We want to add a baby nail clipper to the range. Parents tell us the small all-metal ones turn in their fingers, because their hands are damp from the bath and the baby won't hold still. So this one needs a handle that an adult's fingers can really get hold of, with a small cutting end that lets you see the nail. It should take a baby's thumbnail, up to 7 mm wide, in one snip and leave it rounded. Plan on 200,000 a year.

The edges should open at least 1 mm, but no more than 2 mm, so that a fingertip can't get between them. Shut, they have to meet along their whole width, or soft nails tear. Take 100 N between the edges for the toughest toddler's nail, and don't ask for more than 25 N from the thumb. It must open again by itself after each snip.

Packed away, it goes in a pouch pocket of 100 x 35 x 17 mm, and no part of it may swing out or rattle in there. Keep it under 25 g. It will live in a damp bathroom and get rinsed, so no rust, and no water collecting inside the handle. Babies grab things, so handle and working parts must each stand the 90 N pull used for toys without anything coming off. We also need a spot for a printed logo about 10 mm across, where fingers won't rub it away at once.

# The design

**What the thumb has to do**

The hard case is 100 N between the edges from 25 N of thumb. That is a ratio of 4 before friction and before the force that reopens the jaws. I first try a pliers form at the full 100 mm length. With the edges 15 mm ahead of the pivot and the grip centred 65 mm behind it, a 100 N cut takes 100 x 15 / 65 = 23 N. That leaves 2 N for the return spring and pivot friction, which is too little.

A lever over two spring jaws does better. A post passes through both jaws near the edges, and a lever pinned to its end pries the upper jaw in while the post draws the lower one in. The lever can also fold flat for the pouch. I choose this.

**Jaws that are their own spring**

The jaws are alike: strips of 420 stainless steel, 1.2 mm thick and 9 mm wide, lying face to face at the tail and rising from a heel. The post stands 33 mm ahead of the heel and the edges 37.6 mm. Each leaf has a stiffness of about 21.6 N/mm at the post. I bend the heel 3.5 degrees further out than it sits, so the leaf is held back by 2.0 mm and pushes with about 44 N. This opens the clipper, and it stops the rattle.

Shutting the edges bends each leaf another 0.5 mm, so the post carries 55 N with nothing between them. A 100 N cut adds 100 x 37.6 / 33 = 114 N. With the extra bending of the leaves I take 175 N.

The heel is the weakest place. Its moment in the cut is 175 x 33 - 100 x 37.6 = 2,015 N·mm, and 2,015 / 2.16 mm³ gives 930 MPa. That calls for hardened steel, and the edges want about 52 HRC anyway. Strip of 1.5 mm, bent to the same angle, would raise the empty force to 107 N and the thumb force in the cut to about 25 N, so 1.2 mm stays.

The lips turn in along a 20 mm concave arc, which leaves a rounded nail. With square corners the edge would be 8.6 mm across, but those could scratch the baby. They are rounded to 0.5 mm, which leaves 7.6 mm of full edge, with a 40 degree wedge and a land of 0.05 mm. Because the heads tilt as the leaves bend, the lands are ground 2 degrees off the resting plane, so that they butt flat when shut.

**The cam under the lever**

The lever is 1.5 mm strip, 8 mm wide, and reaches 34.5 mm from its pin. Its forked end has two ears turned up as cams. Ready to cut, a 35 degree ramp lies on the upper jaw with the pin 1.7 mm above it. That sets the edges about 1.6 mm apart. Pressing the lever rolls the jaw onto the cam's shoulder, whose top is 3.3 mm from the pin. About 3.2 mm shuts the edges, play included.

In the cut the shoulder bears 2.3 mm behind the pin. The cams carry a bonded dry lubricant, because rinsing takes oil off. At a friction of 0.15 there and at the oiled pin, the effective arm is 2.9 mm. The thumb's pad presses 29 mm from the pin, so it needs 175 x 2.9 / 26.1 = 19 N.

For stowing, the lever turns over and its flat back lies on the jaw, 2.0 mm from the pin. The toe of the fork stands 2.5 mm from the pin, so lifting the lever must first squeeze the jaws by 0.5 mm. That holds it without a latch. The tip lies in a recess in the handle's neck, 9 mm wide, whose walls stop it from swivelling. A further 3.3 mm of recess beyond the tip lets a fingernail in.

The post is 3 mm across in 3.15 mm holes, so it swivels freely. Its 5 mm head just covers the flat before the lip starts to bend. The cross pin is 1.5 mm. I make it of half-hard 304 wire, because its end has to be peened and a hardened pin would crack there.

**Keeping the spring force out of the plastic**

The leaves pry their tails apart all the time. If the shells alone held them, the plastic would creep and the edges would lose their opening. So a steel rivet sits 9 mm behind the heel. In the cut it carries 2,015 / 9 = 224 N, or about 71 MPa. It is the one bought piece, DIN 660, 2 x 5.

The handle is a teardrop 28.4 mm wide and 12 mm thick. One solid moulding would need some twenty times the cooling time of a 2.5 mm wall, since that time grows with the thickness squared, and it would sink. I use two ABS shells with a hollow bulb, welded round the rim and along a cross wall behind the tails, so the bulb is shut to water. The tails lie in a close bed with 0.1 mm of play, taken up by small crush ribs. A 2.4 mm peg on the back shell passes through both tails into the front shell. The bed opens out ahead of the tails so that the leaves can bend. The logo goes in an oval dimple on the front, with its floor about 1.8 mm under the crown, below the surface that fingers rub.

**Making and joining**

At 200,000 a year, and twice that for the jaws, hard tooling suits every piece. The jaws are pierced, cut and pressed in a progressive die, so they keep one thickness throughout. The lever is blanked, its ears are pressed up, and both pin holes are drilled in line afterwards. It needs relief notches where the ears' bends end. The cams get their dry lubricant last, after passivating. Post and pin are cold headed. The shells are injection moulded with the parting at the rim and no undercuts.

The order matters. The jaws are riveted first, with a gauge pin through the post holes. Then both lands are ground in one pass, and both front faces with the jaws clamped shut. The corners are rounded in that same clamping. That makes the edges match as a pair. The pair is passivated, washed and laid over the peg, and the front shell is welded on. Only then do post, lever and cross pin go in, because the stowed lever covers the neck. The pin's end is peened, a flexible sealant goes into the bed's mouth and cures, and pin and post get a drop of white oil.

**Check against the brief**

- Nail of 7 mm in one snip, left rounded: met if the nail is centred within 0.3 mm, 7.6 mm of full edge on a concave arc.
- Opening of 1 to 2 mm: met, 1.6 to 1.7 mm with the pin's play.
- Edges meeting along their width: ground to do so along the 7.6 mm of full edge, which covers a 7 mm nail if it lies within 0.3 mm of the middle. Beyond that the rounded corners part, so the whole width is missed. The land must be widened there to follow the rounding. To be tested against a light on every clipper.
- Thumb force: met by calculation only while the cams keep their dry lubricant, 19 N. With the pin rinsed dry, at a friction of 0.42, the effective arm is 2.3 + 0.15 x 3.3 + 0.42 x 0.75 = 3.1 mm, and the thumb needs 175 x 3.1 / 25.9 = 21 N. Bare dry cams pass 25 N: the arm is then 4.0 mm, and the thumb needs 175 x 4.0 / 25.0 = 28 N. The lubricant is to be tested over a lifetime of snips and rinses, since rubbing wears it too. If it wears off, the lever and its recess must grow by more than 3 mm.
- Opens by itself: met, with about 44 N at the post when stowed and 55 N when shut. Friction then leaves an arm of 2.3 - 0.15 x 3.3 - 0.15 x 0.75 = 1.7 mm to swing the lever back.
- Pouch: met, 88 x 28.4 x 14.5 mm stowed, over the cams.
- No rattle or unfolding: the preload and the toe see to it; to be tested in a pouch.
- Mass: met, 19 g, of which the steel is about 13 g.
- Rust: stainless steel throughout, passivated; to be tested.
- Water: the bulb is sealed by its weld, but the bed round the tails isn't, and water can wick into its 0.1 mm gap. So a flexible sealant fills the bed's mouth and closes the seams that open there, between the leaves and between the shells. It goes in after welding, once the cross pin is peened and before the oil. Until a soak after repeated snips proves it, I count this as missed.
- 90 N pull: the peg sees 90 / (2 x 4.5 mm²) = 10 MPa with both ends held, and the cross pin carries more in every hard cut. That is for a pull lengthwise. One across the jaws puts 90 x 33 = 2,970 N·mm on the bed, for which neck and weld have yet to be worked out. The peg, the weld and the peened end are to be tested.
- Logo: the dimple has room for 10 mm; wear to be tested.
- Grip and view: the bulb is 28.4 mm wide and the jaws 9 mm, but a firm hold with damp fingers and a clear sight of the nail aren't shown. Both need a trial by parents before tooling.

Two weak spots stay open. The cross pin reaches about 660 MPa in a 100 N cut if the load sits mid-ear, against a yield of 760 MPa. A full 25 N push would take that sum past yield, so a hard squeeze may bend it slightly. The pin must grow to 1.8 mm, and its holes with it, which brings the stress at 25 N down to about 490 MPa. A harder squeeze still lands the lever's tip on the recess floor, which is only about 1.9 mm thick there, and 1 mm over the peg's socket close by. The tip's load there has to be calculated, and the socket moved out from under the recess, with the rivet moved back to make room, if the floor can't bear it.

The sealant and the dry lubricant have no shape in the model that follows. The soak of the bed and the lifetime test of the cams both hold up its release.

design.py (build123d, millimetres) builds the pieces and their assembly, and ends with product, the parts list, where each made piece names the folder of its shop programs. Its other words: bodies: what moves as one, the first standing still; joins: how the copies of a body hold; joints: a tree, each at 0 in the pose drawn; after: joints that move first; holds_by: the pair that keeps a setting, or hand, or load; stops: copies that meet at the end of a range; followers: pushed along until they touch; order: each copy with the way it comes from, and how far; show: about six seconds of the product at work; stands: false if it is held, hung or bolted down; set: formed after fitting; flexes: a piece that bends as the hinge; limbs: a latch, tab or flap that bends as part of its piece; yearly: how many are made in a year; spec: the ratings, loads, sizes and flows of such a product.

FILE: design.py
"""Baby nail clipper with a moulded teardrop handle."""
from math import atan2, cos, degrees, radians, sin, tan

from build123d import *

# Jaws and shells are drawn lying: X across, Y from the handle's end toward the edges, Z outward from the middle plane.
# The lever's origin is on its back under the pin; post, cross pin and rivet are drawn along Z.

# Jaw
JAW_W, JAW_R, POST_Y = 9, 0.3, 83
EDGE_Y, EDGE_R, EDGE_W, LIP_L = 87.6, 20, 8.4, 2.1
CORNER_R = 0.5  # at both ends of the edge, so that it doesn't scratch
JAW_T, HEAD_Z = 1.2, 3.2  # strip, and outer face of the head
LIP_R, WEDGE, LAND = 1.8, 40, 0.05  # the lip's bend, its wedge, and the flat on which the edges butt
NOSE_IN = 2  # degrees that each head has turned in when the edges meet
HEEL_Y, KNEE_Y, LEAF_R = 50, 77, 4  # the leaf's two bends
LEAF_FREE = 3.5  # preload: degrees that the heel is bent further than it sits
TAIL_Y, TAIL_R, RIVET_Y, PEG_Y = 37, 1.5, 41, 45.3
RIVET_HOLE, PEG_HOLE, POST_HOLE = 2.05, 2.6, 3.15  # the rivet swells to fill its holes as it is set
RIVET_D, RIVET_HEAD_D, RIVET_HEAD_H = 2, 3.5, 1.2  # rivet DIN 660 2 x 5, whose last 2.6 mm form the second head

# Lever, measured from the pin
LEVER_L, LEVER_W, LEVER_T, TIP_R, ARM_R = 34.5, 8, 1.5, 0.8, 0.2
NOSE_L, FORK_L, FORK_W, PRONG_R = 1.7, 3.7, 3.3, 0.5
EAR_L, EAR_R, FLARE_L = 6.4, 0.75, 2.5
NOTCH_L, NOTCH_X, NOTCH_R = 7.1, 4.4, 1
CREST_L, CREST_R = 3.3, 0.5
PIN_H, RAMP_H, CAM_H, RAMP = 2, 1.7, 3.3, 35  # pin to the back, the ramp and the cam's top, and the ramp's angle
TOE_R, NOSE_R, CAM_R = 0.3, 1, 1
STROKE = 28  # degrees from the ramps until the edges meet, with the leaves taken as hinged at the heel

# Post and cross pin
POST_D, POST_R, CUP_D, CUP_H = 3, 0.4, 1.9, 0.3
POST_L, POST_HEAD_D, POST_HEAD_H = 10.4, 5, 0.9
PIN_D, PEEN_D, PEEN_H, PEEN_R = 1.5, 2.1, 0.45, 0.4  # half-hard drawn wire, which yields at 760 MPa
PIN_HOLE, SINK_D = 1.6, 2.2  # running holes in ears and post, and the pin's countersunk head

# Handle sections: place, half width, half thickness, fullness
OUTSIDE = [(0, 0.8, 0.5, 0.4), (0.4, 3, 1.8, 0.4), (1.4, 5.3, 3, 0.4), (3, 7.5, 4, 0.4), (5, 9.3, 4.7, 0.4), (8, 11.2, 5.3, 0.4),
           (12, 12.9, 5.7, 0.4), (16, 13.8, 5.9, 0.4), (21, 14.2, 6, 0.4), (26, 13.7, 5.8, 0.4), (31, 12.3, 5.4, 0.4),
           (35, 10.8, 5, 0.5), (40, 9, 4.7, 0.7), (45, 7.4, 4.6, 0.9), (49, 6.3, 4.5, 1), (53, 5.3, 4.4, 1), (57, 4.3, 4.2, 1)]
# The bulb's hollow, one wall further in; it ends at a cross wall behind the tails
INSIDE = [(2.5, 1, 0.4, 0.3), (3.5, 4.2, 1.4, 0.3), (5, 6.1, 2.1, 0.3), (8, 8.3, 2.8, 0.3), (12, 10.3, 3.2, 0.3),
          (16, 11.3, 3.4, 0.3), (21, 11.7, 3.5, 0.3), (26, 11.2, 3.3, 0.3), (31, 9.7, 2.8, 0.3), (35, 8.2, 2, 0.4)]
NECK_Y, RECESS_Y, RECESS_W, RECESS_R, RECESS_DRAFT = 53.2, 45.2, 9, 0.3, 10
DIMPLE_Y, DIMPLE_Z, DIMPLE_AXES, DIMPLE_R = 19.2, 6.4, (7.8, 10, 2.2), 2.5
WALL, WALL_R, DRAFT, CHIN_Z, CHIN_R = 2.5, 1, 2, 2.3, 1.2
PLAY, MOUTH_Y, MOUTH_H = 0.1, 49, 1.8  # round tails and rivet, and room for the leaves to bend
CRUSH_YS, CRUSH_R, CRUSH = (38.5, 48.4), 0.5, 0.07  # crush ribs, drawn as moulded, reaching into the tails
PEG_D, PEG_H, SOCKET_D, SOCKET_H = 2.4, 2.1, 2.5, 2.2
TONGUE_W, TONGUE_H, GROOVE_W, SEAM_IN = 0.5, 0.4, 0.8, 0.95  # ultrasonic weld joint, and how far inside the rim it runs
RIDGE_H = 0.3  # melts in the weld; drawn as moulded, reaching into the front shell

# Ratings in newtons: between the edges, on the lever, and a pull between lever and handle
CUT_N, THUMB_N, PULL_N = 100, 25, 90

RISE = HEAD_Z - JAW_T
LIP_ANGLE = 90 - NOSE_IN - WEDGE
EDGE_Z = RISE - (LIP_L - LAND - LIP_R * tan(radians(LIP_ANGLE / 2))) * tan(radians(LIP_ANGLE))
EDGE_AXIS = Axis((0, EDGE_Y + EDGE_R, 0), (0, 0, 1))
BITE = Plane(Location((0, EDGE_Y, EDGE_Z), (NOSE_IN, 0, 0)))  # lies in the middle plane when the jaws are shut
FLEX = degrees(atan2(EDGE_Z, EDGE_Y - HEEL_Y))  # of each leaf, until the edges meet
SLOT_W = JAW_W + 2 * PLAY
PIN_Z = HEAD_Z + PIN_H
CAM_L = (CAM_H - RAMP_H / cos(radians(RAMP))) / tan(radians(RAMP))  # where the ramp ends, in the shoulder that bears in the cut
READY = 180 - RAMP  # the lever swung over until it lies on its ramps
FROM_Y, FROM_Z = (Align.CENTER, Align.MIN), (Align.CENTER, Align.CENTER, Align.MIN)


def jaw_form(lip):
    """The strip as pressed: flat tail, rising leaf, flat head, and a concave lip of that length."""
    mid = JAW_T / 2
    with BuildPart() as form:
        with BuildSketch(Plane.YZ):
            with BuildLine():
                FilletPolyline((TAIL_Y, mid), (HEEL_Y, mid), (KNEE_Y, RISE + mid), (EDGE_Y, RISE + mid), radius=LEAF_R + mid)
            trace(line_width=JAW_T)
        extrude(amount=JAW_W / 2, both=True)
        with Locations(EDGE_AXIS.position):
            Hole(EDGE_R + LIP_L)
        with BuildSketch(Plane.YZ):
            with BuildLine():
                bend = JernArc((EDGE_Y - LIP_L, RISE + mid), (1, 0), LIP_R + mid, -LIP_ANGLE)
                PolarLine(bend @ 1, lip, -LIP_ANGLE)
            trace(line_width=JAW_T)
        revolve(axis=EDGE_AXIS)
        Box(JAW_W, 2 * (EDGE_Y + EDGE_R), 2 * EDGE_R, mode=Mode.INTERSECT)
    return form.part


def make_jaw():
    with BuildPart() as jaw:
        add(jaw_form(LIP_L))
        # Its long outer edges are rounded in the barrel
        outer = jaw.faces().filter_by(lambda face: face.normal_at().Z > 0.5)
        fillet(outer.edges().group_by(lambda edge: abs(edge.center().X))[-1], JAW_R)
        # The tail's corners are rounded
        with BuildSketch() as plan, Locations((0, TAIL_Y)):
            Rectangle(JAW_W, EDGE_Y, align=FROM_Y)
            fillet(plan.vertices().group_by(Axis.Y)[0], TAIL_R)
        extrude(amount=2 * HEAD_Z, mode=Mode.INTERSECT)
        # The lip narrows toward the edge, whose corners are rounded
        # The riveted pair is ground shut: both lands in one plane, and both faces on one cylinder square to it
        with BuildSketch(BITE) as nose:
            side = [(2 * JAW_W, -EDGE_Y), (EDGE_W / 2, LIP_L / 2)]
            Polygon(*side, *[(-x, y) for x, y in side[::-1]], align=None)
            with Locations((0, EDGE_R)):
                Circle(EDGE_R, mode=Mode.SUBTRACT)
            fillet(nose.vertices().sort_by(Axis.Y)[-2:], CORNER_R)
        extrude(amount=2 * HEAD_Z, mode=Mode.INTERSECT)
        for y, d in ((RIVET_Y, RIVET_HOLE), (PEG_Y, PEG_HOLE), (POST_Y, POST_HOLE)):
            with Locations((0, y)):
                Hole(d / 2)
    return jaw.part


def ramp_height(y):
    """Of the cam's long ramp above the lever's back."""
    return PIN_H + RAMP_H / cos(radians(RAMP)) - y * tan(radians(RAMP))


def cam_profile():
    """An ear from the side: the toe that keeps the lever stowed, the nose, the ramp, the cam's shoulder and the crest."""
    top = PIN_H + CAM_H
    corners = {(NOSE_L, 0): TOE_R, (NOSE_L, ramp_height(NOSE_L)): NOSE_R, (-CAM_L, top): CAM_R, (-CREST_L, top): CREST_R}
    with BuildSketch(Plane.YZ) as cam:
        Polygon((-EAR_L, 0), *corners, (-EAR_L, LEVER_T), align=None)
        for corner, radius in corners.items():
            fillet(cam.vertices().sort_by_distance(corner)[0], radius)
    return cam.sketch


def lever_form():
    """The lever as pressed."""
    bend_r, flared = EAR_R + LEVER_T, LEVER_W + 2 * FLARE_L
    with BuildPart() as form:
        # Flat arm with rounded edges
        with BuildSketch() as arm, Locations((0, -LEVER_L)):
            Rectangle(LEVER_W, LEVER_L - EAR_L, align=FROM_Y)
            fillet(arm.vertices().group_by(Axis.Y)[0], TIP_R)
        extrude(amount=LEVER_T)
        fillet(form.edges().group_by(Axis.Z)[-1].sort_by(Axis.Y)[:-1], ARM_R)
        # The ears' bends run out into it
        for y, w in ((-EAR_L, LEVER_W), (-EAR_L - FLARE_L, flared), (-2 * LEVER_L, flared)):
            with BuildSketch(Plane.XZ.offset(-y)):
                RectangleRounded(w, LEVER_W, bend_r, align=FROM_Y)
        loft(ruled=True, mode=Mode.INTERSECT)
        # Two ears, turned up as cams
        with BuildPart():
            with BuildSketch(Plane.XZ):
                RectangleRounded(LEVER_W, 2 * LEVER_W, bend_r, align=FROM_Y)
                offset(amount=-LEVER_T, mode=Mode.SUBTRACT)
            extrude(amount=2 * EAR_L, both=True)
            extrude(cam_profile(), LEVER_W, both=True, mode=Mode.INTERSECT)
        # Fork for the post, with rounded prongs, and a relief notch behind each ear
        with BuildSketch() as plan:
            with Locations((0, -LEVER_L)):
                Rectangle(LEVER_W, LEVER_L + NOSE_L, align=FROM_Y)
            RectangleRounded(FORK_W, 2 * FORK_L, EAR_R, mode=Mode.SUBTRACT)
            fillet(plan.vertices().group_by(Axis.Y)[-1], PRONG_R)
            with Locations((NOTCH_X, -NOTCH_L), (-NOTCH_X, -NOTCH_L)):
                Circle(NOTCH_R, mode=Mode.SUBTRACT)
        extrude(amount=LEVER_W, mode=Mode.INTERSECT)
    return form.part


def make_lever():
    with BuildPart() as lever:
        add(lever_form())
        with Locations(Plane.YZ.offset(LEVER_W / 2)), Locations((0, PIN_H)):
            CounterSinkHole(PIN_HOLE / 2, SINK_D / 2, counter_sink_angle=90)
    return lever.part


def make_post():
    with BuildPart() as post:
        Cylinder(POST_D / 2, POST_L, align=FROM_Z)
        with Locations((0, 0, -POST_HEAD_H)):
            Cylinder(POST_HEAD_D / 2, POST_HEAD_H, align=FROM_Z)
        rims = post.edges().sort_by(Axis.Z)
        fillet([rims[0], rims[-1]], POST_R)
        with Locations((0, 0, POST_L - CUP_H)):
            Cone((CUP_D - CUP_H) / 2, CUP_D / 2, CUP_H, align=FROM_Z, mode=Mode.SUBTRACT)
        with Locations(Plane.YZ), Locations((0, HEAD_Z + PIN_Z)):
            Hole(PIN_HOLE / 2)
    return post.part


def pin_blank(length):
    """The cross pin as headed: a plain shank with a countersunk head."""
    with BuildPart() as blank:
        Cylinder(PIN_D / 2, length, align=FROM_Z)
        Cone(SINK_D / 2, PIN_D / 2, (SINK_D - PIN_D) / 2, align=FROM_Z)
    return blank.part


def make_cross_pin():
    with BuildPart() as pin:
        add(pin_blank(LEVER_W))
        # Its end is peened over the left ear
        with Locations((0, 0, LEVER_W)):
            Cylinder(PEEN_D / 2, PEEN_H, align=FROM_Z)
        fillet(pin.edges().sort_by(Axis.Z)[-1], PEEN_R)
    return pin.part


def make_tail_rivet():
    with BuildPart() as rivet:
        with BuildSketch(Plane.XZ):
            with BuildLine():
                side = Polyline((RIVET_HEAD_D / 2, 0), (RIVET_D / 2, 0), (RIVET_D / 2, -JAW_T), (0, -JAW_T), (0, RIVET_HEAD_H))
                TangentArc(side @ 1, side @ 0, tangent=(1, 0))
            make_face()
        revolve()
        mirror(about=Plane.XY.offset(-JAW_T))
    return rivet.part


def crown(sections):
    """Half a teardrop, from its rim up, with draft."""
    with BuildPart() as body:
        for y, w, h, full in sections:
            with BuildSketch(Plane.XZ.offset(-y)):
                with BuildLine():
                    top, lean = h * 16 / 15, w - h * tan(radians(DRAFT))  # the arch peaks at about h
                    Bezier((w, 0), (lean, top), (full * w, top), (-full * w, top), (-lean, top), (-w, 0))
                    Line((-w, 0), (w, 0))
                make_face()
        loft()
    return body.part


def dimple(wall=0):
    """The oval dish in the handle's face, or its back one wall further in."""
    with BuildPart() as oval:
        Sphere(1, rotation=(0, -90, 90))
        scale(by=tuple(axis + wall for axis in DIMPLE_AXES))
    return Pos(0, DIMPLE_Y, DIMPLE_Z) * oval.part


def tail_slot():
    """Blind bed of the riveted tails, which opens out round the leaves. Two rings of crush ribs grip them and shut out dirt."""
    with BuildPart() as slot:
        with BuildSketch(Plane.YZ):
            end, bed = TAIL_Y - PLAY, JAW_T + PLAY
            Polygon((end, 0), (NECK_Y, 0), (NECK_Y, MOUTH_H), (HEEL_Y, MOUTH_H), (MOUTH_Y, bed), (end, bed), align=None)
        extrude(amount=SLOT_W / 2, both=True)
        with Locations([(0, y) for y in CRUSH_YS]):
            with GridLocations(JAW_W + 2 * (CRUSH_R - CRUSH), 0, 2, 1):
                Cone(CRUSH_R - CRUSH, CRUSH_R + CRUSH, 2 * JAW_T, align=FROM_Z, mode=Mode.SUBTRACT)
            with Locations((0, 0, JAW_T + CRUSH_R - CRUSH)):
                Cylinder(CRUSH_R, 2 * JAW_W, rotation=(0, 90, 0), mode=Mode.SUBTRACT)
        # Pocket for the rivet's head
        with Locations((0, RIVET_Y)):
            Cylinder(RIVET_HEAD_D / 2 + 2 * PLAY, bed + RIVET_HEAD_H + PLAY, align=FROM_Z)
        fillet(slot.edges().sort_by(Axis.Z)[-1], WALL_R)
    return slot.part


def seam(*corners):
    """A section run round the shells' rim and along the cross wall, so that the weld seals the bulb."""
    side = [(w, y) for y, w, *_ in OUTSIDE if 0 < y <= MOUTH_Y]
    rim = Spline(*[(-w, y) for w, y in side[::-1]], (0, 0), *side)
    y = (INSIDE[-1][0] + TAIL_Y - PLAY) / 2
    x = rim.intersect(Plane.XZ.offset(-y)).sort_by(Axis.X)[-1].X - SEAM_IN - TONGUE_W / 3
    across = Line((-x, y), (x, y))
    with BuildPart() as bead:
        for path, inset in ((rim, SEAM_IN), (across, 0)):
            outward = (path % 0).cross(Vector(0, 0, 1))
            with BuildSketch(Plane(path @ 0 - outward * inset, outward, -(path % 0))):
                Polygon(*corners, align=None)
            sweep(path=path)
    return bead.part


def hollow():
    """The sealed room in the bulb."""
    with BuildPart() as room:
        add(crown(INSIDE))
        fillet(room.edges().group_by(Axis.Y)[-1].sort_by(Axis.Z)[-1], WALL_R)
    return room.part


def make_front_shell():
    with BuildPart() as front:
        add(crown(OUTSIDE))
        add(dimple(), mode=Mode.SUBTRACT)
        fillet(front.edges(Select.NEW), DIMPLE_R)
        # Recess for the lever's tip and a fingernail, with a rounded rim
        with BuildSketch(Plane.XY.offset(HEAD_Z)), Locations((0, RECESS_Y)):
            RectangleRounded(RECESS_W, LEVER_L, RECESS_R, align=FROM_Y)
        extrude(amount=HEAD_Z, taper=-RECESS_DRAFT, mode=Mode.SUBTRACT)
        fillet(front.edges(Select.NEW).sort_by(Axis.Z)[-1], RECESS_R)
        split(bisect_by=Plane.XZ.offset(-NECK_Y))
        add(hollow() - dimple(WALL), mode=Mode.SUBTRACT)
        add(tail_slot(), mode=Mode.SUBTRACT)
        with Locations((0, PEG_Y)):
            Hole(SOCKET_D / 2, SOCKET_H)
        half = GROOVE_W / 2
        add(seam((-half, -TONGUE_H), (half, -TONGUE_H), (half, TONGUE_H), (-half, TONGUE_H)), mode=Mode.SUBTRACT)
    return front.part


def make_back_shell():
    with BuildPart() as back:
        add(crown(OUTSIDE))
        fillet(back.edges().group_by(Axis.Y)[-1].sort_by(Axis.Z)[-1], CHIN_R)
        # Past the neck only a chin runs on, behind the lower jaw
        with BuildSketch(), Locations((0, NECK_Y)):
            Rectangle(2 * JAW_W, JAW_W, align=FROM_Y)
        extrude(amount=CHIN_Z, mode=Mode.SUBTRACT)
        add(hollow(), mode=Mode.SUBTRACT)
        add(tail_slot(), mode=Mode.SUBTRACT)
        # Peg through both tails into the front shell
        with BuildSketch(Plane.XY.offset(-PEG_H)), Locations((0, PEG_Y)):
            Circle(PEG_D / 2)
        extrude(amount=PEG_H + HEAD_Z)
        chamfer(back.edges().sort_by(Axis.Z)[0], PEG_D / 10)
        # Tongue, with a ridge that melts into the floor of the front shell's groove
        half = TONGUE_W / 2
        add(seam((-half, half), (-half, -TONGUE_H), (0, -TONGUE_H - RIDGE_H), (half, -TONGUE_H), (half, half)))
    return back.part


if __name__ == "__main__":
    jaw = make_jaw()
    to_front, to_back = Rot(90, 0, 0), Rot(90, 180, 0)
    assembly = Compound(children=[
        to_back * make_back_shell(),  # Back shell-1
        to_front * make_front_shell(),  # Front shell-1
        to_front * jaw,  # Jaw-1
        to_back * jaw,  # Jaw-2
        to_front * Pos(0, RIVET_Y, JAW_T) * make_tail_rivet(),  # Tail rivet-1
        to_front * Pos(0, POST_Y, -HEAD_Z) * make_post(),  # Post-1
        to_front * Pos(0, POST_Y, HEAD_Z) * make_lever(),  # Lever-1
        to_front * Pos(LEVER_W / 2, POST_Y, PIN_Z) * Rot(0, -90, 0) * make_cross_pin(),  # Cross pin-1
    ])

SNIP = [{"move": {"lever": READY + STROKE, "lower jaw": FLEX}, "seconds": 0.6},
        {"move": {"lever": READY, "lower jaw": 0}, "seconds": 0.9}]
product = {
    "name": "Baby nail clipper",
    "yearly": 200000,
    "pieces": {
        "Back shell": {"folder": "back_shell", "material": "ABS", "finish": "#ebe7d6 plastic"},
        "Front shell": {"folder": "front_shell", "material": "ABS", "finish": "#ebe7d6 plastic"},
        "Jaw": {"folder": "jaw", "material": "stainless steel 420", "finish": "polished stainless steel"},
        "Lever": {"folder": "lever", "material": "stainless steel 420", "finish": "polished stainless steel"},  # cams with dry lubricant
        "Post": {"folder": "post", "material": "stainless steel 420", "finish": "stainless steel"},
        "Cross pin": {"folder": "cross_pin", "material": "stainless steel 304", "finish": "stainless steel", "set": True},
        "Tail rivet": {"bought": "RIVET 2x2.4", "material": "stainless steel 304"},  # named as set, by its grip; ordered as 2 x 5
    },
    "bodies": {"handle": ["Back shell-1", "Front shell-1", "Jaw-1", "Tail rivet-1"], "lower leaf": ["Jaw-2"],
               "post": ["Post-1"], "lever": ["Lever-1", "Cross pin-1"]},
    "joins": [["Tail rivet-1", "Jaw-1", "stake"], ["Tail rivet-1", "Jaw-2", "stake"],  # set in a press
              ["Front shell-1", "Back shell-1", "weld"],  # ultrasonic, along the tongue, until the rims meet
              ["Cross pin-1", "Lever-1", "stake"]],  # peened on an orbital riveter
    # Both leaves bend at the heel: the cams push the upper one in, and the post's head draws the lower one in
    "limbs": [{"name": "upper jaw", "of": "Jaw-1", "box": [[-JAW_W, HEEL_Y, -JAW_T], [JAW_W, EDGE_Y + LIP_L, 2 * HEAD_Z]],
               "at": [0, -JAW_T / 2, HEEL_Y], "axis": [-1, 0, 0],
               "range": [-1.2 * FLEX, 2 * FLEX]}],
    "joints": [
        {"name": "lower jaw", "type": "hinge", "on": "handle", "moves": "lower leaf", "flexes": "Jaw-2",
         "at": [0, JAW_T / 2, HEEL_Y], "axis": [1, 0, 0], "range": [0, FLEX]},
        {"name": "swivel", "type": "hinge", "on": "lower leaf", "moves": "post", "at": [0, 0, POST_Y], "axis": [0, -1, 0],
         "after": {"lever": READY}, "holds_by": ["Jaw-2", "Post-1"]},  # free as soon as the tip leaves the recess
        {"name": "lever", "type": "hinge", "on": "post", "moves": "lever", "at": [0, -PIN_Z, POST_Y], "axis": [-1, 0, 0],
         "range": [0, READY + STROKE], "holds_by": ["upper jaw", "Lever-1"]},
    ],
    "followers": [{"joint": "upper jaw", "between": ["upper jaw", "Lever-1"], "toward": -1}],
    "stops": [{"joint": "lever", "at": 0, "between": ["Lever-1", "Front shell-1"]},
              # The edges meet here; more force bends the leaves until the lever's tip lands in the recess, 14 degrees on
              {"joint": "lever", "at": READY + STROKE, "between": ["Lever-1", "upper jaw"]},
              {"joint": "upper jaw", "at": 2 * FLEX, "between": ["upper jaw", "Jaw-2"]}],
    "order": [
        {"put": ["Jaw-2"]},
        {"put": ["Jaw-1"], "from": [0, -1, 0], "travel": 15},
        # Set with a gauge pin through both post holes; the two edges are then ground together, before the handle goes on
        {"put": ["Tail rivet-1"], "from": [0, -1, 0], "travel": 15},
        {"put": ["Back shell-1"], "from": [0, 1, 0], "travel": 15},
        {"put": ["Front shell-1"], "from": [0, -1, 0], "travel": 15},
        {"put": ["Post-1"], "from": [0, 1, 0], "travel": 20},  # a fixture squeezes the jaws until the pin is in
        {"put": ["Lever-1"], "from": [0, -1, 0], "travel": 15},
        {"put": ["Cross pin-1"], "from": [1, 0, 0], "travel": 15},  # then sealant fills the bed's mouth, and pin and post are oiled
    ],
    "show": [{"move": {"lever": READY}, "seconds": 1.5}, {"move": {"swivel": 180}, "seconds": 1.5}, *SNIP, *SNIP],
    "stands": False,
    "spec": {"size": [28.5, None, 88], "grams": 19,
             "work": [{"drive": "lever", "by": "finger", "out": "upper jaw", "travel": 2 * FLEX, "newtons": CUT_N * (EDGE_Y - HEEL_Y)}],
             "loads": [{"joint": "lever", "newtons": THUMB_N},
                       {"on": "Lever-1", "newtons": PULL_N, "way": [0, 0, 1], "at": [0, -PIN_Z, POST_Y]}]},
}
